Forest owners and their contractors must re-sow cleared ground that is too steep or too broken for a tractor, and no one should have to ride there. They need a radio-controlled tracked forestry robot with a traction winch, a strip tiller and a seeder. In one pass it cuts a V-shaped trench, drops acorns or fine seed and presses the soil down. Its rope, tied to a tree, must be able to pull from any side while the machine turns. The tiller must ride over stumps without harm. For the rest of the year the carrier works with customers' own three-point tools. Anyone standing beside the machine must be able to stop it, and loss of radio must stop it too.

Machinery dealers buy it, and serve it in the yard with ordinary tools. The maker has a general metalworking and assembly shop, and suppliers for castings, forgings, mouldings, printed parts, gears, hydraulics, electronics and coatings.

| Need | Target or limit |
|---|---|
| Number a year | 100 |
| Mass with tiller | 2,600 kg at most |
| Width between trees | 1,350 mm at most |
| Height | 2,000 mm at most |
| Clearance under the hull | 280 mm or more |
| Mean ground pressure | 40 kPa at most |
| Travel speed | 5 km/h or more |
| Slope, along and across | 25 degrees |
| Rope pull, continuous at any length | 10 kN |
| Usable rope | 65 m or more |
| Rear linkage | ISO 730 category 1; 5,400 N at each lower ball (1,100 kg) |
| PTO | ISO 500 type 1, 540 rpm, 900 N m |
| Trench depth, adjustable | 170 to 220 mm |
| Seed carried | 45 l coarse, 8 l fine |
| Electrical supply | 12 V |
| Air temperature | -20 to 45 °C |

---

**What the slope asks for**

At 2,600 kg, a 25 degree slope pulls with 2,600 x 9.81 x sin 25° = 10.8 kN. The tracks must be able to climb alone, and the winch must carry nearly all of it where the soil gives way. I therefore let the winch's control hold 11 kN. The structure is sized for a failed control: the brake slips at 2,000 N m, which on the first rope layer (radius 144 mm) gives 13.9 kN.

**Four choices that shape the machine**

| Question | Chosen | Alternative, and why it loses |
|---|---|---|
| Narrow among trees, steady across a slope | Tracks slide out 200 mm a side | Fixed at 1,200 mm: with the centre of mass at an assumed 0.8 m, 25 degrees uses 373 of the 600 mm to the belt's edge. Drawn out, there are 800 mm |
| Rope pull from any side | Rope rises through a slewing ring to a turning arm | A fairlead at the drum serves only the front |
| Even pull over 80 m of rope | 280 mm barrel, five layers | A 200 mm barrel needs seven layers; pull then varies by 1.40 instead of 1.19 |
| 50 kW to the rotor | Cardan shaft, bevel box, chain | Hydraulics at 80% efficiency would turn some 10 kW into heat |

**Tracks that grip and move sideways**

The belts are 300 mm wide with 1,207 mm on the ground, so 2,600 kg presses with 35 kPa. Belts of 230 mm would press with 46. Three bogies a side, swinging 5 degrees each way, follow the ground.

Each sprocket turns at a belt radius of 160 mm. Its drive, rated at 2,100 N m, pulls 13.1 kN; both give 26 kN against 10.8. At 600 degrees a second the machine does 6.0 km/h.

The sprocket sits high at the front, so in forward drive both belt runs pull on the idler fork: 2 x 13.1 = 26.2 kN. A 50 mm cylinder with its accumulator precharged to 150 bar holds 29.5 kN. At peak torque the load is 31.3 kN and the fork yields; at -20 °C, gas charged at 20 °C holds only some 25.4. This stays open: a higher precharge has to be worked out, with cylinder and accumulator fit for it.

Two 70 x 70 x 6 beams a side run in plastic-lined sleeves across the hull. Drawn out, 309 mm of beam stays inside. The width cylinder pulls 25 kN; dragging half the machine sideways at a friction of 1 takes 12.8.

**The rope's way over the hood**

The drum stands at the front. The rope climbs to a sheave that slides 46 mm each way to follow the coils, passes a weighted rocker, and rises through the ring into the arm. The rocker turns on a load pin, which measures the pull for the control.

With the rope 30 degrees downward, its line passes 0.635 m from the ring's centre: 13.9 x 0.635 = 8.8 kN m, and about 9.2 with the arm's weight. The crossed roller ring carries 18 kN m static. Two bent tubes hold it from the left, and a prop and cross member pass side pull to both hood cheeks. A sprung bolt locks the arm for travel.

**Lifting and driving the tiller**

Both lift cylinders pull on one bar 200 mm from the pivot. The rated 9.5 kN m, at 600 mm to the balls, lifts 15.8 kN.

The top link is a chain. A rigid link would force the tiller into a stump; the chain slackens and lets it tip up 11 degrees at a 176 mm cut, and less at a deeper one, after which the lift floats up with it.

The PTO gearbox reduces 3.9:1. At 900 N m the 16-tooth pinion (radius 81.4 mm) loads the duplex chain with 11.1 kN, and the rotor turns at 540 x 16/19 = 455 rpm. The chain runs in a sealed bath outside the right wall. The gauge wheels set the cut from 150 to 250 mm.

**Two sizes of seed**

Acorns and fine seed can't share a cell. A 100 mm wheel with five large cells serves the 55 l hopper, and an 80 mm wheel with twelve small ones the 10 l hopper. Each has its own 12 V gearmotor. Soft fingers on the coarse wheel break arches in its throat.

**How the pieces are made**

A hundred machines a year don't repay casting or moulding tools for these pieces, so most shapes come from plate, tube and bar.

| Pieces | Material | Process and what it asks |
|---|---|---|
| Hull, track frames, winch, arm, tiller frame | Mostly S355 | Laser cut or sawn, MAG welded; few plate thicknesses, open seams |
| Pod skins, hood top, tanks, hoppers | DC01 | Laser cut and folded; brake radii |
| Sprockets, skid plate, tooth holders | Wear steel 450 HB | Laser cut, flat |
| Guard and boom tubes, rails | S355, S235 | Bent; one radius a tube |
| Splined shafts | 42CrMo4 | Turned, hobbed; a neck for the hob |
| Metering housings | PA12 | Nylon powder printing; channels without tools |
| Seed wheels | Acetal | Turned, drilled |
| Hopper lid | Polycarbonate | Cut and bent, clear |

Engine, pumps, travel and winch drives, cylinders, belts, rollers, bearings, cardan shaft, chain and all electronics but the seeder's board are bought.

**Lines, assembly and service**

Hoses and looms pass the hull in grommeted holes, or in spiral guards and conduit where an edge is bare; those to the tracks have slack for 200 mm. The stop buttons on carrier, winch and seeder lie in series with the receiver's stop relay. When the circuit opens, the pumps centre, the brakes close, the PTO clutch opens and the engine stops.

The power pack goes into the open hull from above. Then come tracks, pods, hood, winch, guard frame with arm, and the tiller. Two hood hatches reach filters and cooler, side doors open the pods, and covers on the track frames open the way to tensioner and idler. Whether ordinary tools do for all of it, a service trial must show.

**Check against the brief**

| Target | Verdict |
|---|---|
| 100 a year | Not shown: the processes suit it, but the shop's hours for each machine have to be worked out |
| Mass | To be tested: the budget is 2,055 kg, but the pieces add up to an estimated 2,360 |
| Width | Met with the tracks drawn in: 1,207 mm over the side rails. Drawn out for a side slope, it is 1,600 and misses the limit; the buyer must say how close the trees stand there |
| Height | Met: 1,803 mm |
| Clearance | Met: 315 mm under the skid plate's screw heads |
| Ground pressure | Met: 35 kPa mean at 2,600 kg |
| Speed | Met: 6.0 km/h |
| Slope | To be tested; centre of mass is assumed |
| Rope pull | To be tested: a drive of 1,650 N m would leave 1,650 / 0.172 = 9.6 kN on the fifth layer, even before friction in the sheaves. This one gives 1,950 N m continuously, so 11.3 kN there; five sheaves that take an assumed 2% each leave 11.3 x 0.98^5 = 10.2. Above 2.5% each it would fall short, so a pull test must show it |
| Rope from any side | Reach met with the tiller down: the arm turns all round. But a side pull 30 degrees downward could tip the machine: with the tracks drawn in, 11 kN x 1.76 m = 19.3 kN m against 23.2 x 0.6 = 13.9 at the estimated 2,360 kg, and drawn out 18.2 against 18.5. That is on level ground; a slope, or a carrier without its tiller, can leave less. The control therefore caps the pull, whether winch or tracks raise it, by arm angle, track width and tilt for the worst load. An encoder in the slewing ring, the width cylinders' sensors and a tilt sensor in the controller report these. Drawn in, that allows 13.9 / 1.76 = 7.9 kN at most, so the 10 kN is missed there, and it's still to be asked whether full side pulls may be kept for drawn-out tracks; pulls to front and rear are still to be worked out. With the tiller raised, a steep rope to the rear may touch it: to be tested |
| Usable rope | Met: about 73 m, after three turns on the drum and the run over the sheaves |
| Linkage | Lifting force met: 15.8 kN against 10.8. Travel missed: the balls rise by 349 mm, less than ISO 730 asks. The lift needs a larger swing, with side rails, pod floors and rear uprights out of its arms' way, and force and cardan shaft worked out again |
| PTO | Missed: the drive is rated 950 N m, but with 50.9 kW at the PTO and 3 at the fan the engine has 1.5 kW left for losses, and the alternator alone, with 95 A at 12 V and some 60% efficiency, can take 1.14 / 0.6 = 1.9. It takes a stronger engine, which adds mass and, from 56 kW, exhaust treatment against nitrogen oxides, whose room in the pods must still be found |
| Trench | Met: 150 to 250 mm |
| Seed | Met: 55 and 10 l |
| 12 V | Met: alternator, battery and supply rails are 12 V |
| Sowing and pressing in one pass, stop functions, riding over stumps | To be tested |
| Temperature | Missed at -20 °C: the track tensioners hold some 25.4 kN against 26.2 and need the higher precharge. The rest is to be tested |

Trade-offs I keep, save the brake's:

- 900 N m at 540 rpm takes 50.9 kW. I don't size the stronger engine for full travel on top, so travel must slow when the rotor works hard.
- On the outer rope layer the brake holds 11.6 kN, only 1.06 times the controlled pull. This one can't stay, as the machine could slide: it takes a stronger brake, with sheave bearing, arm and guard frame worked out again for the higher load.
- The arm's sheave bearing sees an estimated 21 kN against 24 static.
- Arm and guard frame see up to an estimated 240 MPa with the brake slipping, against 355; a pull test must confirm it. The controlled pull still brings some 190 each time, so the welds' fatigue life has to be worked out.
- No sensor watches the seed; the operator looks through the lid.
- At the deepest cut the chain case clears the ground by less than 7 mm, so a wear-steel skid shields it.

The model that follows doesn't have the lift's larger swing, the stronger engine, the stronger winch brake or the track tensioners' higher precharge yet. It needs all four before its release, and the control needs its caps for pulls to front and rear.

design.py (build123d, millimetres) builds the pieces and their assembly, and ends with product, the parts list, where each made piece names the folder of its shop programs. Its other words: bodies: what moves as one, the first standing still; joins: how the copies of a body hold; joints: a tree, each at 0 in the pose drawn; stops: copies that meet at the end of a range; loops: pins that close a linkage; couples: gears, screws, belts and cables; rolls: how it runs on the floor; cables: drawn only; order: each copy with the way it comes from, and how far; show: about six seconds of the product at work; along: threaded on before the wire is fixed; digs: goes into the ground; yearly: how many are made in a year; spec: the ratings, loads, sizes and flows of such a product; drives: what moves each axis; tools: tool points with their payload; unit: two parts of one bought reducer or screw. Part 1 of 8:

FILE: design.py
"""Radio-controlled forestry crawler with traction winch, strip tiller and seeder.

x points to the vehicle's right, y forward, z up. Plates that stand lengthwise are sketched in (y, z), cross plates in (x, z).
"""
import math
from functools import cache

from build123d import *


def polar(r, angle, centre=(0, 0)):
    return centre[0] + r * math.cos(math.radians(angle)), centre[1] + r * math.sin(math.radians(angle))


def between(a, b, distance):
    """The point so far from a toward b."""
    return tuple(p + (q - p) * distance / math.dist(a[:2], b[:2]) for p, q in zip(a[:2], b[:2]))


def bolt_circle(d, count, start=0, centre=(0, 0)):
    return [polar(d / 2, start + 360 * k / count, centre) for k in range(count)]


def grid(us, vs):
    return [(u, v) for u in us for v in vs]


def symmetric(half):
    """An outline from its right half."""
    return [*half, *[(-p[0], *p[1:]) for p in reversed(half)]]


# ---- Stock
T2, T3, T5, T6, T8, T10, T13, T16, T19, T25 = 1.9, 3.04, 4.76, 6.35, 7.94, 9.53, 12.7, 15.88, 19.05, 25.4  # the shop's sheet and plate
BEND_R = {T2: 3, T3: 4, T5: 9, T6: 15}  # inside radius on the brake
PITCH = {3: 0.5, 5: 0.8, 6: 1, 8: 1.25, 10: 1.5, 12: 1.75, 14: 2, 16: 2, 18: 1.5, 20: 1.5, 24: 1.5}  # fine from M18
CLEAR = {3: 3.4, 5: 5.5, 6: 7, 8: 9, 10: 11, 12: 13.5, 16: 17.5}
HEXAGON = {5: (8, 3.5), 6: (10, 4), 8: (13, 5.3), 10: (16, 6.4), 12: (18, 7.5), 14: (21, 8.8), 16: (24, 10), 20: (30, 12.5)}  # ISO 4017: across flats, head height
WELD_NUT = {8: (14, 6.5), 10: (17, 8), 12: (19, 10), 14: (22, 11), 16: (24, 13)}  # DIN 929: across flats, height
NUT_HOLE = {5: 6.4, 6: 8.7, 8: 10.5, 10: 12.5, 12: 14.8, 14: 16.8, 16: 18.8}  # for the shank of a clinch nut, from M8 for the pilot of a weld nut
SMALL_BEARING, LARGE_BEARING = (20, 47, 14), (30, 72, 19)  # 6204-2RS and 6306-2RS: bore, outside, width
SPLINE_MODULE, SPLINE_TEETH, SPLINE_ANGLE = 25.4 / 16, 27, 30  # ANSI B92.1, 16/32 pitch, flat root, side fit
SPLINE_TOOTH = math.pi * SPLINE_MODULE / 2
SPLINE_D, SPLINE_ROOT, SPLINE_NECK = 44.45, 40.7, 40  # tips, roots, and the neck where the hob runs out
SLIP = 0.25  # play of a tube or boss in the cut hole that it is welded into
GREASE_D = 5  # cross holes in greased pins
SIDES = (-1, 1)
X, Y, Z = Vector(1, 0, 0), Vector(0, 1, 0), Vector(0, 0, 1)
S355, S235, DC01, C45, CRMO = "structural steel S355", "mild steel S235", "steel DC01", "steel C45", "alloy steel 42CrMo4"
STAINLESS = "stainless steel 304"
GREY, TEAL, ZINC, BLACK = "#474d55 paint", "#2b7f86 paint", "zinc steel", "#1c1d1f paint"

# ---- Hull
HULL_X = 260  # outer face of each side
HULL_IN = HULL_X - T6
HULL_BOTTOM, HULL_TOP, HULL_FRONT = 325, 1180, 1000
HULL_FLOOR = [(-880, 425), (-600, HULL_BOTTOM), (700, HULL_BOTTOM), (HULL_FRONT - T8, 554)]
HULL_SIDE = [*HULL_FLOOR[1:3], (HULL_FRONT, 560), (HULL_FRONT, HULL_TOP), (-690, HULL_TOP), (-700, 1035), (-852, 627), (-908, 450), (-885, 426)]
BULKHEAD_Y = -520
SERVICE_WINDOWS = [(170, 510, 690, 860), (-345, 40, 672, 995)]  # into the pods; they clear the hexagons of the tanks' hose adapters
AIR_INLETS, AIR_OUTLETS = range(-130, 131, 52), range(575, 726, 50)  # slots in the front wall and in the hull's sides
FLOOR_DRAINS, SUMP_DRAIN = [(0, -400), (0, 620)], (0, 505)
FLOOR_HATCHES = [(-185, 185, -135, 20), (-185, 185, 60, 275)]  # for cleaning out, behind the skid plate
SIDE_PASSES, SIDE_PASS_D, TRAY_PASS = [(620, 410), (-440, 760)], 100, (-200, 1065)  # hose and cable ways
BULKHEAD_PASSES, BULKHEAD_PASS_D, BULKHEAD_NOTCH = [(149, 1010), (120, 830)], 70, (205, 1135)
SKID_PLATE, SKID_SCREWS = (-240, 240, -560, 660), grid((-200, 200), (-480, 40, 560))
PAD_W = 40  # the tapped pads for skid plate and trays
SLIDE_Z, SLEEVE, SLEEVE_WALL, LINER, LINER_WALL = 380, 90, 5, 78.2, 3.7  # the liner's bore takes the largest beam that the mill rolls
SHIM_W, SHIM_T = 72, 0.75  # one on each face of a liner, none to 1.5 thick: they take up the sleeve's bore and the pitch of the welded beams
SLEEVE_PAIRS, WIPER_SCREWS = (385, -250), grid((-102, 102), (-30, 30))  # the left beam lies ahead of the right one
WIDTH_CYLINDERS, WIDTH_STROKE = {-1: (215, 390), 1: (100, 390)}, 200
WIDTH_SCREWS = grid((-36, 36), (-36, 36))
BEARER_X, BEARER_Y, BEARER_Z = 170, (-65, 525), 497
ENGINE_FEET = grid((-216, 216), (-20, 480))
SHELF_Y, SHELF_Z, COOLER_SCREWS = (740, HULL_FRONT - T8), 590, grid((-190, 0, 190), (882,))
CORE_Y, CORE_H, BAFFLE_SCREWS = (760, 860), 530, grid((-216, 216), (680, 1060))  # shelf and baffle part the cold air from the hot
VALVE_SECTIONS, VALVE_PITCH, VALVE_END = [-180 + 40 * k for k in range(10)], 40, 220  # left width, five couplers, tension, fan, lift, right width
VALVE_Y, VALVE_Z, VALVE_PORTS, VALVE_SCREWS = (-490, -380), (1040, 1120), (-465, -410), grid((-234, 234), (1055, 1105))
RETURN_FILTER, RETURN_FILTER_D, RETURN_PORT_Z, RETURN_SCREWS = (175, 545), 96, 1195, grid((487, 603), (1150,))  # under the front hatch
CONTROLLER_SCREWS, FUSE_SCREWS = grid((190, 370), (905, 1035)), [(455, 890), (455, 1050)]
WINCH_SCREWS, WINCH_PASS = grid((-215, 215), (660, 1110)), (-125, 1140)
PTO_Z = 680
TOP_BEAM, TOP_BEAM_AT = 60, (-670, 900)
TOP_PIN, TOP_PIN_D, TOP_GAP = (-735, 938), 19, 46  # ISO 730 category 1, for balls 44 wide
TAIL_X, TAIL_HOLE = 65, (-790, 888)  # the chain's spare links hang beside the cardan shaft
TAIL_LUG = [(-700, 918), (-700, 902), (-806, 868, 16), (-806, 918, 20)]
TOP_LUG = [(-655, 930), (-700, 930), (-700, 902), (-768, 886, 20), (-768, 972, 30), (-715, 972, 20), (-694, 958), (-655, 950)]
APRON = [(-700, 897), (-700, 830, 80), (-712, 770, 80), (-708, 700, 60), (-765, 640, 50), (-772, 570, 50), (-850, 510, 60), (-872, 444)]
APRON_T, APRON_X, APRON_SCREWS = 2, 248, grid((-200, -100, 100, 200), (886,))
PANEL_Y, PANEL_Z = -690, (965, 1178)
COUPLERS = [grid((-154 + 48 * k,), (1072, 1125)) for k in range(5)]
SOCKET, TOOL_COUPLERS, STOP_SOCKET = (117, 1012), [(198, 1056), (178, 1000)], (-225, 1150)
COUPLER_RIBS, COUPLER_RIB_Z = [-178 + 48 * k for k in range(6)], (1040, 1155)

# ---- Rear lift
LIFT_PIVOT, LIFT_DROP, LIFT_RANGE = (-450, 540), 25, (-7, 28)  # the teeth go from 250 deep to 190 clear
LIFT_BAR, LIFT_KNEE, HITCH = (polar(r, 180 + LIFT_DROP, LIFT_PIVOT) for r in (200, 470, 600))
HITCH_EYE_L, HITCH_EYE_RISE = 90, 60  # the eyes hang from the tube, and stay 45 clear of the belts at full depth
LIFT_TUBE = polar(HITCH_EYE_L, HITCH_EYE_RISE, HITCH)
LIFT_PIN_D, LIFT_BOSS_D, LIFT_BUSH_D, LIFT_BOSS_L, LIFT_GREASE = 40, 70, 48, 60, 43  # grease comes out amid each bush and eye
LIFT_ARM_X, LIFT_TUBE_D = 264, 60.3
HITCH_SPAN, HITCH_PIN_D, HITCH_BALL_W, HITCH_SEAT_D, CLEVIS_GAP = 683, 22, 35, 62, 51  # ISO 730 category 1; the span lies between the balls
HITCH_X = (HITCH_SPAN + HITCH_BALL_W) / 2
RAM_TOP, RAM_X, RAM_EYE_W = (-590, 980), 217, 72
RAM_LENGTH = math.dist(RAM_TOP, LIFT_BAR)

# ---- Pods, trays and hood
POD_X, POD_FRONT, POD_FLOOR_Z, POD_TOP = 555, 540, 652, 1085
POD_DECK = POD_FLOOR_Z + T6
POD_CREASE, POD_SWEEP, UPRIGHT_X = (-590, -423), 65, 310  # y of the crease below and above; how far the rear face runs back
UPRIGHT = [(-480, 1035), (-700, 1035), (-820, POD_DECK + 1.5), (-640, POD_DECK + 1.5)]
UPRIGHT_SCREWS = [(-628, 907), (-679, 970)]
UPRIGHT_SLOTS, UPRIGHT_SLOT_W = [((-633, 868), (-651, 805)), ((-664, 761), (-682, 698))], 20  # on the left only
CARRIER_BUTTON = (-700, 800)  # on the right upright
RAIL_D, RAIL_R = 48.3, 100
RAIL = [(HULL_X + 0.5, 640), (POD_X + RAIL_D / 2, 640), (POD_X + RAIL_D / 2, -622), (290, -872)]
POD_FLOOR = [(HULL_X, 615), (POD_X, 615, 78), (POD_X, -610, 78), (282, -846), (HULL_X, -846)]
CLEAT_W, CLEAT_Y = 36, (-400, 520)
CLEAT_SCREWS = grid((POD_X - T3 - 24,), (-340, 60, 460))
DOOR, DOOR_WINDOW, DOOR_HINGE = (-103, 520, 851, 1078), (-85, 500, 866, 1046), (POD_X + 6, 843)
DOOR_GRIP, DOOR_CATCH, DOOR_MAGNET_D, DOOR_SWING = (-27, 432, 1030), (210, 1063), 20, 162  # open, the grip lies on the side rail
GRILLE, GRILLE_WINDOW = (-103, 520, 680, 832), (-72, 488, 700, 806)
GRILLE_SLOTS, GRILLE_SCREWS = [-52 + 65 * k for k in range(9)], [*grid((-90, 208, 507), (819,)), *grid((-90, 507), (692,))]
LAMP_X, LAMP_Z, LAMP_SCREWS = 478, 965, [(-48, 0), (48, 0)]
BALL_AT = (-342, -762)
TRAY_TOP, TRIM_D, TRIM_R = 1205, 33.7, 70
TRAY_SCREW_Y = 43
TRAY_PADS = grid((HULL_X + PAD_W / 2,), (-454, 490))  # each tray ties its pod's top to the hull, behind and ahead of the tank
TRAY_WALL = [(322, -484), (POD_X, -422), (POD_X, POD_FRONT), (322, POD_FRONT)]
TRIM = [(330, -499.5), (POD_X + TRIM_D / 2, -435.2), (POD_X + TRIM_D / 2, POD_FRONT + TRIM_D / 2 + 0.1), (330, POD_FRONT + TRIM_D / 2 + 0.1)]
TRAY_FLOOR = [(HULL_X + 1, 548), (561, 548, 10), (561, -428, 10), (314, -494), (314, -474), (HULL_X + 1, -474)]
MANIFOLD_SCREWS, ACCUMULATORS = grid((-340,), (-120, 100)), grid((-190, -80, 30), (1238,))
HOOD_CHEEK = [(-700, 1040), (-655, 1040), (-655, 1092), (HULL_FRONT, 1092), (HULL_FRONT, 1232), (942, 1290), (150, 1290, 30), (55, 1385, 50),
    (-40, 1290, 30), (-300, 1290, 30), (-400, 1322, 70), (-520, 1240, 30), (-700, 1185)]
HOOD_EYE, HOOD_SCREWS = (55, 1318), grid((-280, 190, 270, 350, 900), (1150,))  # three lie under the guard frame's seat
HOOD_TOP = [(-606, 1212), (-480, 1212), (-330, 1282), (938, 1282), (994, 1226), (994, 1186)]
HOOD_DECK = HOOD_TOP[2][1] + T3
HOOD_TUBE, HOOD_BEAM, HOOD_KNEE, HOOD_SLOPE, HOOD_BEAM_L, HOOD_POST_Z = (-625, 1202), (50, 60, 3), (-690, 1164), 8, 590, 1037
EYE_BOLTS = [(-679, 1062), (-679, 1118)]
CRUSH_D, CRUSH_WALL, CRUSH_HOLE = 21.3, 3.2, 21.5  # sleeves round the eye bolts
HATCHES, HATCH_LAP = [(-190, 215, 385, 835), (15, 232, -290, 20)], 24  # over the oil filters and cooler, and over the air filter
HATCH_KNOBS = [grid((x0 + 50, x1 - 50), (y0 - HATCH_LAP / 2, y1 + HATCH_LAP / 2)) for x0, x1, y0, y1 in HATCHES]
HATCH_HANDLES, HOOD_INLETS = [(120, 425), (150, -100)], (885, 915)
HOOD_GROMMETS = [(150, -515, HOOD_TOP[0][1]), (-200, 100, HOOD_TOP[2][1])]
COWL_X, COWL_Y, COWL_TOP, COWL_HOLE = (-205, -50), (-250, -150), 1410, (-120, 1362)
TAILPIPE_D, TAILPIPE_WALL, TAILPIPE_R, EXHAUST_OUT, TAILPIPE_X, TAILPIPE_Z = 48.3, 2, 75, (-400, 112, 850), -175, 1020
ELBOW_R, ELBOW_MOUTH = 57, COWL_Y[0] + 7  # EN 10253-4; the elbow ends just inside the cowl and blows out through its hole
TAILPIPE = (COWL_HOLE[0], ELBOW_MOUTH + ELBOW_R)
TAILPIPE_LINE = [(*EXHAUST_OUT[:2], EXHAUST_OUT[2] + 2), (*EXHAUST_OUT[:2], TAILPIPE_Z), (TAILPIPE_X, EXHAUST_OUT[1], TAILPIPE_Z), (*TAILPIPE, 1160),
    (*TAILPIPE, COWL_HOLE[1] - ELBOW_R)]
TAILPIPE_SCREWS = [(-42, 0), (42, 0)]
FRAME_SEAT_X, FRAME_SEAT_Y = 204, (184, 360)  # where the guard frame's cross member stands on each hood cheek
FRAME_SEAT_SCREWS = grid(((FRAME_SEAT_X + HULL_X) / 2,), (FRAME_SEAT_Y[0] + 19, FRAME_SEAT_Y[1] - 19))
LIGHT_BAR_Y, LIGHT_BAR_SCREWS = -570, grid((-198, 198), (-570,))

# ---- Power pack and what the pods hold
FLYWHEEL_Y, MOUNT_H = -70, 50
FOOT_Z = BEARER_Z + T13 + MOUNT_H
BELL_SCREWS = bolt_circle(381, 12, 15, (0, PTO_Z))[5:]  # SAE 4
PUMP_Y, PUMPS, STUB_Y = -200, [(-105, 915), (105, 915)], -362
PUMP_SCREWS = [(x, z + 73 * s) for x, z in PUMPS for s in SIDES]  # SAE B, two bolts 146 apart
AIR_FILTER, AIR_SCREWS, GEARBOX_TOP, AIR_X, AIR_Z = (144, -140), grid((45,), (-170, -110)), 1015, 118, 1115
FAN_Z, BAFFLE_TAPS = 860, [(x, CORE_Y[1], z - SHELF_Z - T8) for x, z in BAFFLE_SCREWS]
TANK_X, TANK_Z, TANK_REAR, TANK_L = (266, 506), (POD_DECK + 14, POD_DECK + 394), -385, {-1: 345, 1: 520}  # 30 l of oil on the left, 45 l of diesel on the right
TANK_SCREWS = {s: grid((s * 310, s * 460), (TANK_REAR - 28, TANK_REAR + TANK_L[s] + 28)) for s in SIDES}
FILLER_X, FILLER_Y, FILLER_D = 450, -320, 60
SUCTIONS, SUCTION_D, SUCTION_BORE, PORT_D, PORT_X = [(-305, 720), (-268, 803)], 50, 32, 28, TANK_X[0] - 4  # one for each pump, under 1 m/s
OIL_PORTS = {"return": (-315, 842), "pump drain": (-232, 848), "left drain": (-105, 705), "right drain": (-150, 705)}
FUEL_PORTS = grid((TANK_REAR + TANK_L[1] / 2,), (700, 745))  # amid the tank, so that 5 l still cover the outlet on a slope of 30 degrees
BATTERY_SCREWS, EXHAUST_SCREWS = grid((400,), (205, 515)), grid((-400,), (50, 490))
EXHAUST_AT = (EXHAUST_OUT[0], 270, POD_DECK)
TAILPIPE_TAPS = [(x, EXHAUST_OUT[1] - EXHAUST_AT[1], EXHAUST_OUT[2] - POD_DECK) for x, y in TAILPIPE_SCREWS]
LENSES = [-135 + 54 * k for k in range(6)]
HOOD_MITRE, HOOD_BEAM_X = (90 - HOOD_SLOPE) / 2, HULL_X + T5 + HOOD_BEAM[0] / 2
LIFT_RAM = "double-acting hydraulic cylinder 50/25 x 130, 200 bar, with holding valve on the rod side and position sensor"
DIESEL = "diesel motor, 4 cylinders, 2.9 l, 55.4 kW, 260 N m, with starter, 12 V 95 A alternator and controller"
COUPLER = "bulkhead quick coupler ISO 7241 DN 10 with dust cap"
PTO_BOX = "pump drive and PTO gearbox 3.9:1 with wet multi-plate clutch and speed encoder, 55 kW"
COOLER = "water and oil cooler with reversing hydraulic fan motor, 3 kW, and speed encoder"
DOOR_HINGE_NAME = "weld-on hinge 12 x 620"

# ---- Track units; u is measured outward from the middle of a belt
TRACK_X, BELT_W, BELT_T, LUG_H, BELT_PITCH, CORD = 450, 300, 30, 25, 72, 10  # CORD: from the inner face to the steel cords
BELT_IN = LUG_H + BELT_T
SPROCKET, SPROCKET_R, SPROCKET_TEETH = (628, 350), 150, 14
IDLER_R, ROLLER_R = 175, 55
IDLER, UPPER_ROLLER, REAR_ROLLER = (-602, BELT_IN + IDLER_R), (-497, 445), (-272, BELT_IN + ROLLER_R)  # a new belt of 51 pitches is taut here
BOGIES, BOGIE_HALF, BOGIE_SWING = [(530 - 302 * k, 150) for k in range(3)], 75, 5
BOGIE_DROP, BOGIE_STOP, BOGIE_STOP_D, BOGIE_BUSH_D = BOGIES[0][1] - BELT_IN - ROLLER_R, 50, 22, 38
BOGIE_STOP_AT = polar(BOGIE_STOP, 120)  # a stop on each frame plate
BOGIE_STOPS = [(y + BOGIE_STOP_AT[0], z + BOGIE_STOP_AT[1]) for y, z in BOGIES]
BELT_WHEELS = [(*IDLER, IDLER_R), (BOGIES[0][0] + BOGIE_HALF, BELT_IN + ROLLER_R, ROLLER_R), (*SPROCKET, SPROCKET_R), (*UPPER_ROLLER, ROLLER_R)]
FORK_U, FRAME_U, ROLLER_U, GUIDE_U = 80, 101.2, 75, (14, 42)  # inner faces of fork and frame, end of a roller, the belt's guide teeth
OUTER_X = TRACK_X + FRAME_U + T6
GUIDE_POSTS, REAR_POST, POST_D = grid((20, -145), (325, 415)), (-352, 150), 30
POSTS = [*GUIDE_POSTS, REAR_POST]
TENSION_RANGE, TENSION_Z, FORK_NOSE, ABUTMENT_Y = (-14, 46), 370, 110, 340  # 28 of belt can be taken up, and 92 let out to fit it
TENSION_SCREWS = [(-45, TENSION_Z), (45, TENSION_Z)]
BEAM, BEAM_WALL, BEAM_L = 70, 6, 590
WEB_H, WEB_Z = 72, (128, 205)  # a web on each side wall of a beam takes the track's roll from the bogies' posts; its tip, and where it has its full height
ROD_SLEEVE_D, ROD_FLOAT, ROD_PLAY, ROD_WASHER_D = 25, 3, 0.5, 46  # the width cylinder's rod floats in its plate and takes no side load
ROD_TIP = TRACK_X - FRAME_U - T8 - T13 - ROD_PLAY - T5 - HULL_X
INNER_PLATE = [(-420, 85), (628, 80), (743, 260), (743, 420), (688, 478), (-420, 478)]
OUTER_PLATE = [(-350, 78), (630, 80), (640, 160), (525, 215), (488, 340, 110), (525, 460), (-470, 480), (-560, 440), (-700, 300),
    (-692, 150), (-612, 88)]
FORK_PLATE = [(-647, 200), (-567, 185), (-380, 290), (FORK_NOSE, 290, 5), (FORK_NOSE, 450, 5), (-400, 450), (-502, 485), (-552, 440), (-652, 260)]
FORK_WINDOWS = [[(-372, 328), (-228, 328), (-228, 412), (-372, 412)], [(-570, 262), (-408, 328), (-408, 405), (-520, 398)]]
FRONT_COVER, FRONT_COVER_SCREWS = [(62, 452), (110, 245), (515, 228), (482, 340, 110), (518, 452)], [(125, 290), (410, 270), (400, 425), (100, 425)]
REAR_COVER = [(-430, 305), (-635, 355), (-696, 298), (-688, 152), (-610, 93), (-418, 100)]
REAR_COVER_SCREWS = [(-454, 288), (-515, 303), (-672, 276), (-666, 182), (-592, 120), (-450, 124)]
PAD_SCREW = (-42, 378)
PLATE_SCREWS = [*grid((423, 125, -177), (120,)), *grid((-410,), (388, 420)), (-232, 403), (-445, 333), (-66, 254), PAD_SCREW]
DRIVE_SCREWS, SPROCKET_SCREWS, IDLER_SCREWS = bolt_circle(176, 6), bolt_circle(184, 8), bolt_circle(112, 4, 45)
IDLER_U, IDLER_SEAT_D, PAD_T = 48, 90, T13  # inner face and bore of each idler disc; wear pads beside the fork
BRIDGE_T, RIB_Z, RIB_H, TENSION_HOSE = 20, (232, 460), 58, (500, 270)
TENSION_BORE, TENSION_D, TENSION_PORT_Y = 50, 60, 292  # driving forward, both runs of the belt pull on the fork
ROLLER, ROLLER_SHAFT_D = "oil-filled track roller 110 x 150 with bronze bushes and face seals, 40 kN, shaft 30 x {}, tapped M12", 30
BEARING, BIG_BEARING = "sealed ball bearing 6204-2RS", "sealed ball bearing 6306-2RS"
TRAVEL_DRIVE = "travel drive, 2500 N m at the hub: two-speed axial piston motor 11 kW, planetary gearbox 30:1, spring brake 150 N m, speed encoder"
WIDTH_RAM = "double-acting hydraulic cylinder 50/30 x 200, 200 bar, with lock valve and position sensor"
TENSION_RAM = "track tension cylinder 50/25 x 60, 200 bar, with check valve and position sensor"

# ---- Traction winch
WINCH_X, WINCH_BACK, WINCH_FLOOR_Z = 340, HULL_FRONT + T8, 600
WINCH_IN = WINCH_X - T6
WINCH_SIDE = [(WINCH_BACK, WINCH_FLOOR_Z, 0), (1255, WINCH_FLOOR_Z), (1290, 468), (1465, 495), (1465, 640), (1400, 1010, 150), (1305, 1170, 60),
    (1285, 1424), (1130, 1424), (1125, 1170), (WINCH_BACK, 1170, 0)]
DRUM, DRUM_HALF, DRUM_D, DRUM_FLANGE_D, ROPE_PACK_D, DRUM_CHEEK_X = (1200, 860), 65, 280, 376, 352, 162  # five layers on a large barrel keep the pull nearly even
DRUM_WALL, DRUM_WINDOW_D, DRUM_WINDOWS = 12.5, 80, bolt_circle(168, 5, 90)  # the windows lighten the flanges and drain the barrel
WINCH_DRIVE_SCREWS = bolt_circle(172, 4, 45)
MOTOR_GUARD = [(835, 1180), (1050, 1180), (1085, 1095), (1312, 975, 160), (1300, 735, 160), (1150, 650), (845, 690)]
MOTOR_GUARD_X, GUARD_SPACERS, WINCH_VALVE_SCREWS = 465, [(1050, 720), (1030, 1150), (1245, 735)], [(925, 770), (925, 1010)]
TOWER_CAP_Z, TOWER_Y = 1418, (1135, 1280)
TOWER_BEAM, TOWER_BEAM_AT = 70, (1215, 1262)  # on the line of the sheave's load
SHEAVE_R, SHEAVE_GAP, ROCKER_PIN_D, ROPE_D = 55, 26, 20, 8  # radius to the middle of the rope
TOWER_SHEAVE = (1299, 1350)  # the rope rises to it plumb from the middle layers
SHEAVE_BEARING = (40, 90, 23)  # 6308-2RS
SHEAVE_SEAT = SHEAVE_GAP / 2 - 1 - SHEAVE_BEARING[2]  # the shoulders of sheave and pin; the bearing ends flush with the sheave's open side
GROOVE_R, GROOVE_ANGLE, SHEAVE_D = 4.3, 45, 2 * SHEAVE_R + 14  # the rope's seat and the opening of its flanks
GROOVE_CENTRE = SHEAVE_R - ROPE_D / 2 + GROOVE_R
NEEDLE_BEARING = (40, 47, 20)  # HK 4020-2RS; turning, it slides freely along its shaft
FLEET, FLEET_SHAFT_D, FLEET_L = 46, NEEDLE_BEARING[0], 70  # the tower sheave follows the coils, 2 degrees each way
TOWER_LUG_X = FLEET + FLEET_L / 2
TAIL_V, TAIL_TURN, ROPE_CLAMP = DRUM_D / 2 + 8, 40, (-35, 35)  # the rope's end leaves the drum by a slot and is clamped to the flange
TAIL_EXIT = polar(TAIL_V, 90 + TAIL_TURN)
ROPE_CLAMP_SCREWS = grid((ROPE_CLAMP[0] + 15, ROPE_CLAMP[1] - 15), (TAIL_V + 14,))
WINCH_AIR = [(-152, 152, 630, 1095), (-243, -187, 700, 1070), (187, 243, 700, 1070)]
WINCH_BUTTON, WINCH_PORTS = (1020, 1045), (905, 1000, 815, 970)  # the valve's hoses pass a window in the motor guard
BRAKE_SLIP = 2000  # N m on the drum; the brake closes through a throttle
HARDEST_PULL = round(1000 * BRAKE_SLIP / (DRUM_D / 2 + ROPE_D / 2), -2)  # N, on the first layer; sheaves, head, arm, slewing ring and frame are made for it
WINCH_DRIVE = "winch drive, 1950 N m continuous at the drum: hydraulic motor 24 kW, planetary gearbox 20:1, wet spring brake 100 N m, encoder, hub ANSI B92.1 27 teeth 16/32"
ROPE_BEARING = "sealed ball bearing 6308-2RS"

# ---- Guard frame and rope arm
GUARD_D, GUARD_R, GUARD_X, GUARD_Z = 70, 200, -350, 1330
GUARD_WALL, BOOM_WALL, SLEW_RIB_X = 10, 10, 86
GUARD_FOOT = (-420, 1410, 560)
GUARD_TUBE = [(GUARD_X, -715, GUARD_Z), (GUARD_X, 560, GUARD_Z), (*GUARD_FOOT[:2], 1165), GUARD_FOOT]
GUARD_FOOT_SCREWS, GUARD_POST, GUARD_POST_Z = [(GUARD_FOOT[0], GUARD_FOOT[1] + 54 * s) for s in SIDES], 70, (1020, 1292)
BOOM_D, BOOM_R, BOOM_LEAN, BOOM_Y, BOOM_Z = 63.5, 130, 25, (-140, 170), 1575
BOOM_FOOT = polar(GUARD_D / 2 + T8, 90 - BOOM_LEAN, (GUARD_X, GUARD_Z))
BOOM = [(BOOM_FOOT[0], 0, BOOM_FOOT[1]), (GUARD_X + (BOOM_Z - GUARD_Z) * math.tan(math.radians(BOOM_LEAN)), 0, BOOM_Z), (105, 0, BOOM_Z)]
MEMBER, MEMBER_Y, MEMBER_Z, PROP_X = (100, 60, 5), sum(FRAME_SEAT_Y) / 2, HOOD_DECK + 2 * T13, 100  # a cross member and a prop under the boom's tip take a side pull to both cheeks
MEMBER_TOP = MEMBER_Z + MEMBER[1]
STAY_X, STAY, STAY_SCREW_Y = -305, 25, 1200
RECEIVER_SCREWS = [(-225, 1405), (-165, 1480)]
SLEW_Y, SLEW_SEAT_Z, ARM_YAW = 15, BOOM_Z + BOOM_D / 2, 10
SLEW_Z = SLEW_SEAT_Z + T19  # the rope may pull from 15 degrees above to 30 below the deck
SLEW_BORE, SLEW_RACE, SLEW_D, SLEW_H, SLEW_SUNK = 124.5, 179, 234, 35, 15.5
SLEW_INNER_SCREWS, SLEW_OUTER_SCREWS = bolt_circle(144.5, 12), bolt_circle(214, 12, 15)
SLEW_TAPS, SLEW_NUTS = SLEW_OUTER_SCREWS[2:4], SLEW_OUTER_SCREWS[4:] + SLEW_OUTER_SCREWS[:2]  # the two inside the arm take no nut
LOCK_R, LOCK_PIN_D, LOCK_STROKE, LOCK_Z = 146, 20, 22, SLEW_Z + 20.5  # the parking bolt lies right of the ring, and enters a notch at this radius
LOCK_X, LOCK_L, LOCK_SCREWS = LOCK_R + 2, 80, grid((162, 214), (-34, 34))
ROCKER_PIVOT, ROCKER_STOP, ROCKER_SWING, ROCKER_SHEAVE = (200, 1495), (200, 1440), 4, (SLEW_Y + SHEAVE_R, TOWER_SHEAVE[1] + 2 * SHEAVE_R)
ROCKER_HANGER = [(92, SLEW_SEAT_Z, 0), (BOOM_Y[1], SLEW_SEAT_Z, 0), (BOOM_Y[1], BOOM_Z, 0), (232, BOOM_Z), (232, 1412), (168, 1412),
    (160, 1490), (92, 1518)]
LOAD_PIN_FLAT, KEEPER_SCREWS = 12, grid((ROCKER_PIVOT[0] - 17, ROCKER_PIVOT[0] + 17), (ROCKER_PIVOT[1] + 28,))  # the flat sets the pin's measuring axis
ROPE_GUARD = polar(SHEAVE_D / 2 + 7, 185, ROCKER_SHEAVE)  # it keeps a slack rope in the groove
ROCKER_SWITCH = (112, 1541)  # the cheek's edge covers it once the rope pulls 1.5 kN
LEVER_Z, LEVER_Y, WEIGHT_D, WEIGHT_L = 1457, (-30, -590), 150, 110
ARM_Z, ARM_X, ARM_STRIP_W = SLEW_Z + SLEW_H + T16, 50, 31  # the arm is sketched along its own length
ARM_TOP, ARM_SHEAVE, ARM_HOLE_D = 1803, (SHEAVE_R, 1740), 100
NOSE_REACH, NOSE_DROP, SWIVEL_D = 1335, 9.5, 60  # the rope runs straight from the arm's sheave along the swivel's axis
NOSE = polar(NOSE_REACH, -NOSE_DROP, polar(SHEAVE_R, 90 - NOSE_DROP, ARM_SHEAVE))
NOSE_BACK, NOSE_EDGES = -6.25, (-85, 32)  # where the arm's sides end, along and across that axis
SWIVEL_SLEEVE_D, SWIVEL_SLEEVE, SWIVEL_BUSH = 82, (12.5, 106.5), (65, 30, 77, 2.5)  # each bush: seat, length, flange, wall; the spigot is greased
SWIVEL_GROOVE, SPIGOT_ENDS = (57, 109.4, 111.55), (-18, 116)  # DIN 471 for a 60 shaft
NOSE_LOW, NOSE_HIGH = (polar(v, 90 - NOSE_DROP, polar(NOSE_BACK, -NOSE_DROP, NOSE)) for v in NOSE_EDGES)
ARM_BELLY = [(116, ARM_Z + 2), (215, 1694, 40), (290, 1694, 40), (370, 1650, 40), (960, 1630, 400), NOSE_LOW]
ARM_BACK = [NOSE_HIGH, (850, ARM_TOP, 900), (13, ARM_TOP), (-82, 1740), (-82, ARM_Z)]
ARM_WINDOWS = [[(449, 1676), (531, 1674), (486, 1756)], [(552, 1768), (651, 1767), (600, 1676)], [(672, 1672), (758, 1670), (715, 1758)],
    [(795, 1757), (892, 1743), (826, 1674)], [(925, 1660), (1004, 1648), (961, 1722)], [(1030, 1708), (1100, 1688), (1055, 1636)]]
HEAD_CHEEK = [(22, 39, 0), (22, 62, 0), (200, 62), (300, 40), (428, -90), (424, -180), (340, -240), (220, -230), (90, -170), (22, -62, 0),
    (22, -39, 0), (128, -39, 6), (128, 39, 6)]  # along and across the swivel's axis
HEAD_SHEAVES = [(190, -SHEAVE_R), (318, -SHEAVE_R)]
SLEWING_RING = "crossed roller slewing ring 234 x 124.5 x 35, sealed, 46 rollers of 12, with absolute angle encoder 12 V, CAN: tilting moment 8 kN m slewing, 18 kN m static"  # static: by ISO 76
ARM_LOCK = "screw-on sprung locking bolt, hardened pin 20, with rest position and position switch 12 V"
FLANGE_BEARING, FLANGE_SHAFT_D, FLANGE_SCREWS = "flange bearing unit UCFC 209 with triple-lip seals", 45, bolt_circle(132, 4, 45)
FLANGE_SPIGOT_D, FLANGE_RING = 105, (-9, 40.2)  # UCFC 209: its centring spigot, and the ends of its inner ring from the mounting face
DRUM_SPLINE = (197, 245)
HANGER_X = SHEAVE_GAP / 2 + T6 + 0.6

# ---- Strip tiller
TILLER_X = 210
TILLER_IN, TILLER_BACK, TILLER_TOP = TILLER_X - T6, -2315, 866
ROTOR = (-1625, 210)
ROTOR_R, STAR_R, HOLDER_SPREAD = 386, 320, 14  # two pairs of tooth holders; cuts 150 to 250 deep, as the gauge wheels are set
ROTOR_TUBE_D, ROTOR_WALL, ROTOR_TUBE_HALF = 101.6, T6, 144
STUB_FLANGE_D, STUB_FLANGE, STUB_PILOT_D, STUB_SCREWS = 104, (168, 183), 40, bolt_circle(74, 6)  # the stubs go in through the bearings' seats
LID_LINE = [(-1700, TILLER_TOP), (-2020, TILLER_TOP, 1120), (TILLER_BACK, 688)]
TILLER_SIDE = [(TILLER_BACK, 688, 0), LID_LINE[1], (-1560, TILLER_TOP), (-1530, 842), (-1400, 852, 500), (-1150, 828, 150), (-1088, 768),
    (-1087, 690), (-1058, 672, 4), (-1200, 625, 90), (-1200, 215), (-1398, 85), (-1650, 85, 200), (-1860, 112), (-2362, 175), (-2362, 235),
    (TILLER_BACK, 255)]
SIDE_SCREWS, SIDE_PLUG = [(-1651, 847), (-2110, 747), (-1182, 666)], (-1639, 317)
ROTOR_HOOD = [(-2044, 170), (-2044, 629, 414), (-1206, 629, 414), (-1206, 200)]
CROSS_BEAM, CROSS_BEAM_AT = 80, (-1160, 345)
RIDE_UP = 11  # so far the tiller tips up on its slack chain; then the clevises' horns meet the lift tube, and the lift floats up with it
HORN_ANGLE = HITCH_EYE_RISE + RIDE_UP
HORN = polar(LIFT_TUBE_D / 2, HORN_ANGLE + 90, polar(HITCH_EYE_L, HORN_ANGLE, HITCH))
CLEVIS = [(HITCH[0] + 38, HITCH[1] - 25, 28), (HITCH[0] + 25, HITCH[1] + 35, 28), (*polar(-35, HORN_ANGLE, HORN), 15), (*polar(18, HORN_ANGLE, HORN), 6),
    (-1214, 398), (-1214, 292), (-1100, 285), (HITCH[0] - 25, HITCH[1] - 58, 25)]
CLEVIS_X = (HITCH_X - CLEVIS_GAP / 2 - T10, HITCH_X + CLEVIS_GAP / 2)
TIE_AT, STOP_ROD = (-1570, 796), (-2338, 205)
MAST_PIN = (-1225, 810)
BEVEL_BOX, BEVEL_HALF, BEVEL_SPIGOT_D = (-1347, PTO_Z), 70, 90  # as far from the rotor as 52 links reach
HEADSTOCK_Y, BEVEL_WAY_IN = BEVEL_BOX[0] + BEVEL_HALF + T10, (-125, 40)  # the gearbox comes down inside the frame, and slides to the right
BEVEL_SCREWS = grid((-50, 50), (-50, 50))  # on its face and on its flange
CHAIN_X, CHAIN_PITCH, CHAIN_LINKS, CHAIN_TEETH = 284, 31.75, 52, (16, 19)  # 20B-2 in a bath: 11.1 kN, 19 MPa on the pins, 455 rpm at the rotor
CASE_X, CASE_R, CASE_FLANGE_W, CASE_SCREW_COUNT = 326, (130, 118), 14, 22  # inside radii at pinion and rotor; the screws go in with sealant
CASE_L, CASE_SKID = math.dist(ROTOR, BEVEL_BOX), (146, 150, 135)  # the skid's start round the rotor, run up the front and width; it clears the ground at full depth
CASE_LEAN = math.degrees(math.asin((CASE_R[0] - CASE_R[1]) / CASE_L))
CHAIN_PLATE_H, CHAIN_ROWS, ROTOR_SPLINE, WHEEL_SCREW_Z = 26.4, 36.45, (263, 324), 33.5  # ISO 606
TENSIONER_AT = (380, -75)  # along and across the case; it presses on the slack run
SEAL_T, SEAL_SQUEEZE, BEARING_GASKET_T = 2, 0.4, 0.5
CASE_LID_X = CASE_X + T8 + SEAL_T - SEAL_SQUEEZE
CHAIN_R = [CHAIN_PITCH / 2 / math.sin(math.pi / teeth) for teeth in CHAIN_TEETH]
CHAIN_ANGLE = math.degrees(math.atan2(BEVEL_BOX[1] - ROTOR[1], BEVEL_BOX[0] - ROTOR[0]))
ROTOR_SCREWS, BEVEL_FLANGE_SCREWS = ([(y + u, z + v) for u, v in screws] for (y, z), screws in ((ROTOR, FLANGE_SCREWS), (BEVEL_BOX, BEVEL_SCREWS)))
TENSIONER_SCREW = polar(TENSIONER_AT[1], CHAIN_ANGLE + 90, polar(TENSIONER_AT[0], CHAIN_ANGLE, ROTOR))
CASE_PLUGS = [polar(82, -52 - CHAIN_ANGLE), (CASE_L + 70, 50)]  # the level plug, which lies below the bearing's seat, and the filler
CROSSES, CARDAN_RANGE = (-620, -1145), (-115, 90)  # with the horns on the lift tube, the shaft has 8 or more left to close at any height of the lift
CROSS_D, YOKE_L, STUB_END, LOCK_GROOVE, YOKE_BOLT_X = 35, 116, 42, 38, 20.8  # from the cross's centre; ISO 500 has the groove 38 from the stub's end
TUBE_HUB, GUARD_GROOVE, INNER_TUBE_L, GUARD_L, GUARD_BELL_D = 80, (66, 76), 378, 332, 132
YOKE_GUARD, GUARD_LAP = (160, PTO_Z - 80, PTO_Z + 88), 55  # both fixed shields lap over the shaft's bells as ISO 4254-1 asks
PTO_SHIELD = (90, PTO_Z - 50, PTO_Z + 110)
HOLDER = [((T13 + SLIP) / 2, STAR_R), ((T13 + SLIP) / 2, 190), (94, 190, 8), (94, 222, 8), (71, 276, 8), (49, 329, 8), (14, 378, 8)]  # 7 inside the teeth's edges
TOOTH_D = 50
TEETH_AT = [(0, ROTOR_R - TOOTH_D / 2), (-33, 320), (55, 268), (-77, 216)]  # the second holder of a pair is turned over, and they cut a V 200 wide
SIDE_COVER, SIDE_COVER_SCREWS = (-2285, -2075, 250, 528), [(-2254, 485), (-2254, 290), (-2100, 485)]
STRAP, STRAP_SCREWS = (-1928, -1884, 290, 470), [(-1906, 445), (-1906, 315)]
STAND_AT, STAND_TILT, STAND, STAND_BAR_L, STAND_LEG_L, STAND_EYES = (-290, -1195, 172), 12, 40, 290, 480, (62, 195)
STAND_SLEEVE, STAND_SLEEVE_WALL, STAND_SLEEVE_L, STAND_PIN_D = 50, 4.6, 64, 12
STAND_HOLES = (128, 327, 447)  # from the foot: with the left leg in the first and the right one in the second, feet and wheels land together
RIGHT_STAND = (280, CROSS_BEAM_AT[0] + (CROSS_BEAM + STAND_SLEEVE) / 2, CROSS_BEAM_AT[1])
STAND_BAR_AT, STAND_BOLT_AT = STAND_EYES[0] - 0.3, STAND_EYES[0] + T8 + 6.8
BEVEL = "bevel gearbox 1:1, 55 kW at 540 rpm, with extension tube and overload clutch set to 900 N m"
CARDAN = "telescopic cardan shaft, size 8, 1170 N m at 540 rpm, 1 3/8 inch six splines, with ISO 5674 guard"

# ---- Seeder
COARSE_HOPPER = [(-2160, 768), (-2160, 460), (-2036, 460), (-1600, 765), (-1600, TILLER_TOP - T6)]  # 55 l
FUNNEL_X, FUNNEL_SLOPE = 67, 45  # the coarse hopper's valleys fall at 30 degrees
FINE_FLOOR_Z, FINE_FLOOR_X, FINE_FLOOR_SLOPE = 520, 36, 30  # 10 l
METERS = [(-2101, COARSE_HOPPER[1][1]), (-2232, FINE_FLOOR_Z)]  # the coarse and the fine metering unit, as in the lists below
SEED_WHEEL_D, SEED_WHEEL_HALF, SEED_WHEEL_DROP, CELL_X = (100, 80), (50, 25), (68, 64), -4
THROATS = [(-51, 51, -44, 51), (-25, 25, -22, 22)]  # the coarse one is between four and five acorns wide each way
BRUSHES, BRUSH_T = [(27.5, 34), (24.8, 26.5)], 7  # half length and height
FINGER_D, FINGER_L, FINGER_R, FINGERS = 8, 50, 75, [(-33, 75), (33, 105)]  # soft fingers on the coarse wheel sweep the throat and break any arch
SEED_WAY, SEED_PROUD, SEED_OUTLET = 32, 16.5, 45  # behind the brush a seed may stand proud of its cell
METER_SCREWS, GEARMOTOR_SCREWS = [grid((-59, 59), (-20, 20)), grid((-5,), (-36, 36))], grid((-40, 40), (-40, 40))
SEED_AXES = [(y, z - drop) for (y, z), drop in zip(METERS, SEED_WHEEL_DROP)]
TYPE_PLATE = (70, 184, 515, 575)
WALL_HOLE, WALL_HOLE_D, SHOE_SCREWS, HOSE_PLATE_Z = (0, 478), 54, [(-44, 425), (44, 425)], 150
SHOE = [(50, 5), (122, 135), (122, 165), (68, 200), (68, 448)]
LID_T, LID_HINGE, LID_SCREWS, LID_KNOBS = 4, (-1688, TILLER_TOP + 6), (-130, 0, 130), (-165, 165)

LID_MAGNET_D, LID_SWING, LID_LAP = 16, 120, 6  # the open lid leans on the hinge's stops, the shut one drips outside the rear wall
HINGE_SCREWS = grid((-180, 180), (LID_HINGE[0] + 22,))
LAMP_BOX_X, LAMP_BOX_D, LAMP_BOX_Z, LAMP_BOX_SCREWS = 105, 115, (603, 667), [(-126, 635), (126, 635)]
GASKET_T, BOX_SEAT = 2.4, TILLER_BACK - 1.6  # two washers leave the foam two thirds of its thickness
STOP_BUTTON, BEACON = (-58, -2378), (42, -2380)
BOARD, BOARD_AT, BOARD_SCREWS = (170, 50, 1.6), (0, 635), grid((-80, 80), (-20, 20))
BOARD_PLUGS = {"supply": (70, 9), "coarse": (18, 11), "fine": (-8, 11), "beacon": (-34, 11), "button": (-60, -4), "loop": (-63, 10)}
BOX_Y = -2356
BOX_GLANDS = grid((-28, 5, 70), (BOX_Y,))
GEARMOTOR = "DC motor 12 V 60 W with planetary gearbox 50:1, 60 rpm, 6 N m, and Hall encoder"

# ---- Ground wheels
WHEEL_D, WHEEL_W, RIM_D, WHEEL_HUB, WHEEL_FORK = 340, 80, 250, 50, 54
TYRE_BORE = RIM_D - 6  # before it is stretched over the rim
GAUGE_X, GAUGE_AXLE = TILLER_X + T13 + T6 + WHEEL_FORK, (-2180, WHEEL_D / 2)
GAUGE_PIVOT, GAUGE_CLAMP, GAUGE_BRIDGE = (-1900, 185), (-2025, 405), [(-2105, 372), (-1995, 245)]
GAUGE_REACH, GAUGE_ANGLE = math.dist(GAUGE_PIVOT,
    GAUGE_CLAMP), math.degrees(math.atan2(GAUGE_CLAMP[1] - GAUGE_PIVOT[1], GAUGE_CLAMP[0] - GAUGE_PIVOT[0]))
GAUGE_HOLES = [GAUGE_PIVOT, GAUGE_CLAMP, polar(GAUGE_REACH, GAUGE_ANGLE - 8, GAUGE_PIVOT)]  # the last takes the clamp screw for the deepest cuts
PRESS_PIVOT, PRESS_AXLE, PRESS_X, PRESS_LUG_X, PRESS_NOSE = (-2375, 335), (-2990, WHEEL_D / 2), 112, 120, (42, 62)
PRESS_FOOT, PRESS_FOOT_SCREWS = (PRESS_LUG_X - 3, 202, 270, 446), grid((184,), (292, 360, 428))
PRESS_SWING = math.degrees(math.asin((TILLER_BACK - PRESS_PIVOT[0]) / math.hypot(*PRESS_NOSE)) - math.atan2(*PRESS_NOSE))
HITCH_GRIP, TOP_GRIP = CLEVIS_X[1] + T10 - CLEVIS_X[0], TOP_GAP + 2 * T10
PALE, LID_HINGE_NAME = "#c9cbc8 paint", "screw-on hinge 12 x 400 with opening stop"


# ---- Sketches and features that many pieces share
def rounded_path(points, radii, closed):
    """Lines through the points, with an arc at each corner that has a radius."""
    corners = []
    for k, (b, r) in enumerate(zip(points, radii)):
        if not r or (not closed and k in (0, len(points) - 1)):
            corners.append((b, None, b))
            continue
        u, v = (points[k - 1] - b).normalized(), (points[(k + 1) % len(points)] - b).normalized()
        half = math.radians(u.get_angle(v)) / 2
        corners.append((b + u * (r / math.tan(half)), b + (u + v).normalized() * (r / math.sin(half) - r), b + v * (r / math.tan(half))))
    edges = []
    for k, (start, middle, end) in enumerate(corners):
        if middle is not None:
            edges.append(Edge.make_three_point_arc(start, middle, end))
        if closed or k < len(corners) - 1:
            edges.append(Edge.make_line(end, corners[(k + 1) % len(corners)][0]))
    return Wire(edges)


def outline(points, r=0):
    """A face through corners (u, v), each rounded by r or by its own third number."""
    if sum(a[0] * b[1] - a[1] * b[0] for a, b in zip(points, [*points[1:], points[0]])) < 0:
        points = points[::-1]
    return Face(rounded_path([Vector(p[0], p[1]) for p in points], [p[2] if len(p) > 2 else r for p in points], True))


def frame(u0, u1, v0, v1, r=0):
    return outline([(u0, v0), (u1, v0), (u1, v1), (u0, v1)], r)


def disc(d, centre=(0, 0)):
    return Pos(*centre) * Face(Wire.make_circle(d / 2))


def around(*circles):
    """The taut outline round circles (u, v, r), which are listed anticlockwise."""
    normals = [math.degrees(math.atan2(b[1] - a[1], b[0] - a[0]) - math.acos((a[2] - b[2]) / math.dist(a[:2], b[:2])))
        for a, b in zip(circles, [*circles[1:], circles[0]])]
    edges = []
    for k, c in enumerate(circles):
        start, wrap, after = normals[k - 1], (normals[k] - normals[k - 1]) % 360, circles[(k + 1) % len(circles)]
        edges.append(Edge.make_three_point_arc(*[polar(c[2], start + wrap * f, c) for f in (0, 0.5, 1)]))
        edges.append(Edge.make_line(polar(c[2], normals[k], c), polar(after[2], normals[k], after)))
    return Face(Wire(edges))


def slot(a, b, width):
    return around((*a, width / 2), (*b, width / 2))


def arc_slot(centre, r, start, end, width):
    half, middle = width / 2, (start + end) / 2
    outer, inner = ([polar(radius, a, centre) for a in (start, middle, end)] for radius in (r + half, r - half))
    tips = polar(half, end + 90, polar(r, end, centre)), polar(half, start - 90, polar(r, start, centre))
    return Face(Wire([Edge.make_three_point_arc(*arc) for arc in (outer, (outer[2], tips[0], inner[2]), inner[::-1], (inner[0], tips[1], outer[0]))]))


def strip(points, t):
    """The section of a bent sheet whose metal lies left of the points; a third number is an inside radius other than the brake's."""
    line = [Vector(p[0], p[1]) for p in points]
    ways = [(b - a).normalized() for a, b in zip(line, line[1:])]
    near, far = [], []
    for k, p in enumerate(line):
        u, v = ways[max(k - 1, 0)], ways[min(k, len(ways) - 1)]
        q = p + Z.cross(u + v) * (t / (1 + u.dot(v)))
        r = points[k][2] if len(points[k]) > 2 else BEND_R.get(t, t)
        radii = (0, 0) if k in (0, len(ways)) else (r + t, r) if u.cross(v).Z > 0 else (r, r + t)
        near.append((p.X, p.Y, radii[0]))
        far.append((q.X, q.Y, radii[1]))
    return outline(near + far[::-1])


def section(points, c=0.8):
    """Half the section of a turned piece, from corners (diameter, z); a third entry breaks that corner by c."""
    line, corners = [Vector(p[0] / 2, p[1]) for p in points], []
    for k, p in enumerate(line):
        corners += [p + (q - p).normalized() * c for q in (line[k - 1], line[(k + 1) % len(line)])] if len(points[k]) > 2 else [p]
    return Plane.XZ * outline([(p.X, p.Y) for p in corners])


def involute_spline(play=0):
    """The shaft's section, with a tooth at +x; its tips reach just past the turned blank."""
    pitch, angle = SPLINE_MODULE * SPLINE_TEETH / 2, math.radians(SPLINE_ANGLE)

    def half_tooth(r):
        pressure = math.acos(pitch * math.cos(angle) / r)
        return math.degrees((SPLINE_TOOTH / 2 + play) / pitch + math.tan(angle) - angle - math.tan(pressure) + pressure)

    radii = (SPLINE_ROOT / 2 + 4 * play, pitch, SPLINE_D / 2 + 0.1 + 2 * play)
    return outline([polar(r, 360 * k / SPLINE_TEETH + s * half_tooth(r)) for k in range(SPLINE_TEETH) for s in SIDES for r in radii[::-s]])


def box_section(w, h, wall):
    return frame(-w / 2, w / 2, -h / 2, h / 2, 2 * wall) - frame(wall - w / 2, w / 2 - wall, wall - h / 2, h / 2 - wall, wall)


def holes(d, points, plane=Plane.XY, reach=30):
    """Holes square to the plane, which reach so far to both sides of it."""
    with Locations(*[plane.location * Pos(*p) for p in points]):
        Cylinder(d / 2, 2 * reach, mode=Mode.SUBTRACT)


def windows(*faces, plane=Plane.XY, reach=30):
    add([Solid.extrude(plane.offset(-reach) * face, plane.z_dir * 2 * reach) for face in faces], mode=Mode.SUBTRACT)


def block(x0, x1, y0, y1, z0, z1, r=0, mode=Mode.ADD):
    solid = Solid.make_box(x1 - x0, y1 - y0, z1 - z0, Plane(origin=(x0, y0, z0)))
    add(solid.fillet(r, solid.edges().sort_by(SortBy.LENGTH)[-4:]) if r else solid, mode=mode)


def rods(d, starts, way, length, mode=Mode.ADD):
    add([Solid.make_cylinder(d / 2, length, Plane(origin=p, z_dir=way)) for p in starts], mode=mode)


def bores(d, starts, way, length):
    rods(d, starts, way, length, Mode.SUBTRACT)


def blind_tap(d, start, way, depth, grease=0):
    """A tapped hole, with its core hole and the drill's point; grease is the depth at which a cross hole lets grease out."""
    core, deep = round(d - PITCH[d] - 0.01, 1), max(depth + 4 * PITCH[d], grease + 6)
    hole = section([(0, 0), (d, 0), (d, depth), (core, depth), (core, deep), (0, deep + core / 2 / math.tan(math.radians(70)))])
    add(Plane(origin=start, z_dir=way) * Solid.revolve(hole, 360, Axis.Z), mode=Mode.SUBTRACT)
    if grease:
        bores(GREASE_D, [Vector(start) + way * grease], Y, 40)


def fold(t, inside, *facets):
    """Adds a sheet folded from flat facets, each sharing an edge with an earlier one; the metal lies toward the point inside. A fourth number rounds a corner."""
    r, corners = BEND_R[t], [[Vector(p[:3]) for p in facet] for facet in facets]
    normals = [sum((a.cross(b) for a, b in zip(c, [*c[1:], c[0]])), Vector()).normalized() for c in corners]
    if normals[0].dot(Vector(inside) - corners[0][0]) < 0:
        normals[0] = -normals[0]
    bends = []
    for k in range(1, len(facets)):
        j, (a, b) = next((j, shared) for j in range(k) if len(shared := [p for p in corners[k] if p in corners[j]]) == 2)
        edge = (b - a).normalized()
        away = [normals[i].cross(edge) * math.copysign(1,
            normals[i].cross(edge).dot(sum(corners[i], Vector()) / len(corners[i]) - a)) for i in (j, k)]
        hollow = normals[j].dot(away[1]) > 0
        if (normals[k].dot(away[0]) > 0) != hollow:
            normals[k] = -normals[k]
        bends.append((j, k, a, edge, away, hollow, (r + t * hollow) / math.tan(math.radians(away[0].get_angle(away[1]) / 2))))
    faces = [Face(rounded_path(c, [p[3] if len(p) > 3 else 0 for p in facet], True)) for c, facet in zip(corners, facets)]
    for j, k, a, edge, away, hollow, back in bends:
        for i, way in zip((j, k), away):
            faces[i] = faces[i].split(Plane(origin=a + way * back, z_dir=way), keep=Keep.TOP)
    solids = [Solid.extrude(face, normal * t) for face, normal in zip(faces, normals)]
    for j, k, a, edge, away, hollow, back in bends:
        spans = [sorted((v.center() - a).dot(edge) for v in faces[i].vertices() if abs((v.center() - a).dot(way) - back) < 1e-4)
            for i, way in zip((j, k), away)]
        p, q = (a + away[0] * back + edge * s for s in (max(spans[0][0], spans[1][0]), min(spans[0][-1], spans[1][-1])))
        centre = p + normals[j] * (r + t if hollow else -r)
        cut = Face(Wire.make_polygon([p, q, q + normals[j] * t, p + normals[j] * t]))
        solids.append(Solid.revolve(cut, 180 - away[0].get_angle(away[1]), Axis(centre, away[1].cross(away[0]))))
    add(solids)


def tube_along(points, d, wall, r):
    path = rounded_path([Vector(p) for p in points], [r] * len(points), False)
    sweep(Plane(origin=points[0], z_dir=Vector(points[1]) - Vector(points[0])) * (disc(d) - disc(d - 2 * wall)), path)


def stations(face, count):
    """Places at even steps along the face's edge, x along it and y toward the inside."""
    wire = face.outer_wire()
    places = [(wire.position_at(k / count), wire.tangent_at(k / count)) for k in range(count)]
    return [Plane(origin=p, x_dir=way if Z.cross(way).dot(face.center() - p) > 0 else -way, z_dir=Z).location for p, way in places]


def phase(places, centre, toward):
    """The angle about the centre of the place that lies most nearly toward an angle."""
    p = max((place.position for place in places), key=lambda p: p.dot(Vector(polar(1, toward))))
    return math.degrees(math.atan2(p.Y - centre[1], p.X - centre[0]))


# ---- Standard parts
@cache
def hex_bolt(d, length):
    flats, head = HEXAGON[d]
    with BuildPart() as part:
        extrude(outline(bolt_circle(flats / math.cos(math.radians(30)), 6)), head)
        rods(d, [(0, 0, 0)], -Z, length)
    return part.part


def make_screw_m6x10():
    return hex_bolt(6, 10)


def make_screw_m6x12():
    return hex_bolt(6, 12)


def make_screw_m8x12():
    return hex_bolt(8, 12)


def make_screw_m10x20():
    return hex_bolt(10, 20)


def make_screw_m10x25():
    return hex_bolt(10, 25)


def make_screw_m12x25():
    return hex_bolt(12, 25)


@cache
def cap_screw(d, length, head_d, head):
    with BuildPart() as part:
        revolve(section([(0, -length), (d, -length), (d, 0), (head_d, 0), (head_d, head, "c"), (0, head)], head / 6))
        extrude(Pos(0, 0, head / 2) * outline(bolt_circle(d * 0.9, 6)), head, mode=Mode.SUBTRACT)
    return part.part


@cache
def set_screw(d, length):
    with BuildPart() as part:
        rods(d, [(0, 0, 0)], -Z, length)
        extrude(outline(bolt_circle(d * 0.58, 6)), -d / 2, mode=Mode.SUBTRACT)
    return part.part


@cache
def lock_nut(d, height):
    with BuildPart() as part:
        extrude(outline(bolt_circle(HEXAGON[d][0] / math.cos(math.radians(30)), 6)), 0.75 * height)
        rods(1.4 * d, [(0, 0, 0)], Z, height)
        holes(d, [(0, 0)])
    return part.part


@cache
def weld_nut(d):
    flats, height = WELD_NUT[d]
    with BuildPart() as part:
        extrude(outline(bolt_circle(flats / math.cos(math.radians(30)), 6)), height)
        rods(NUT_HOLE[d] - 0.1, [(0, 0, 0)], -Z, 1)
        holes(d, [(0, 0)])
    return part.part
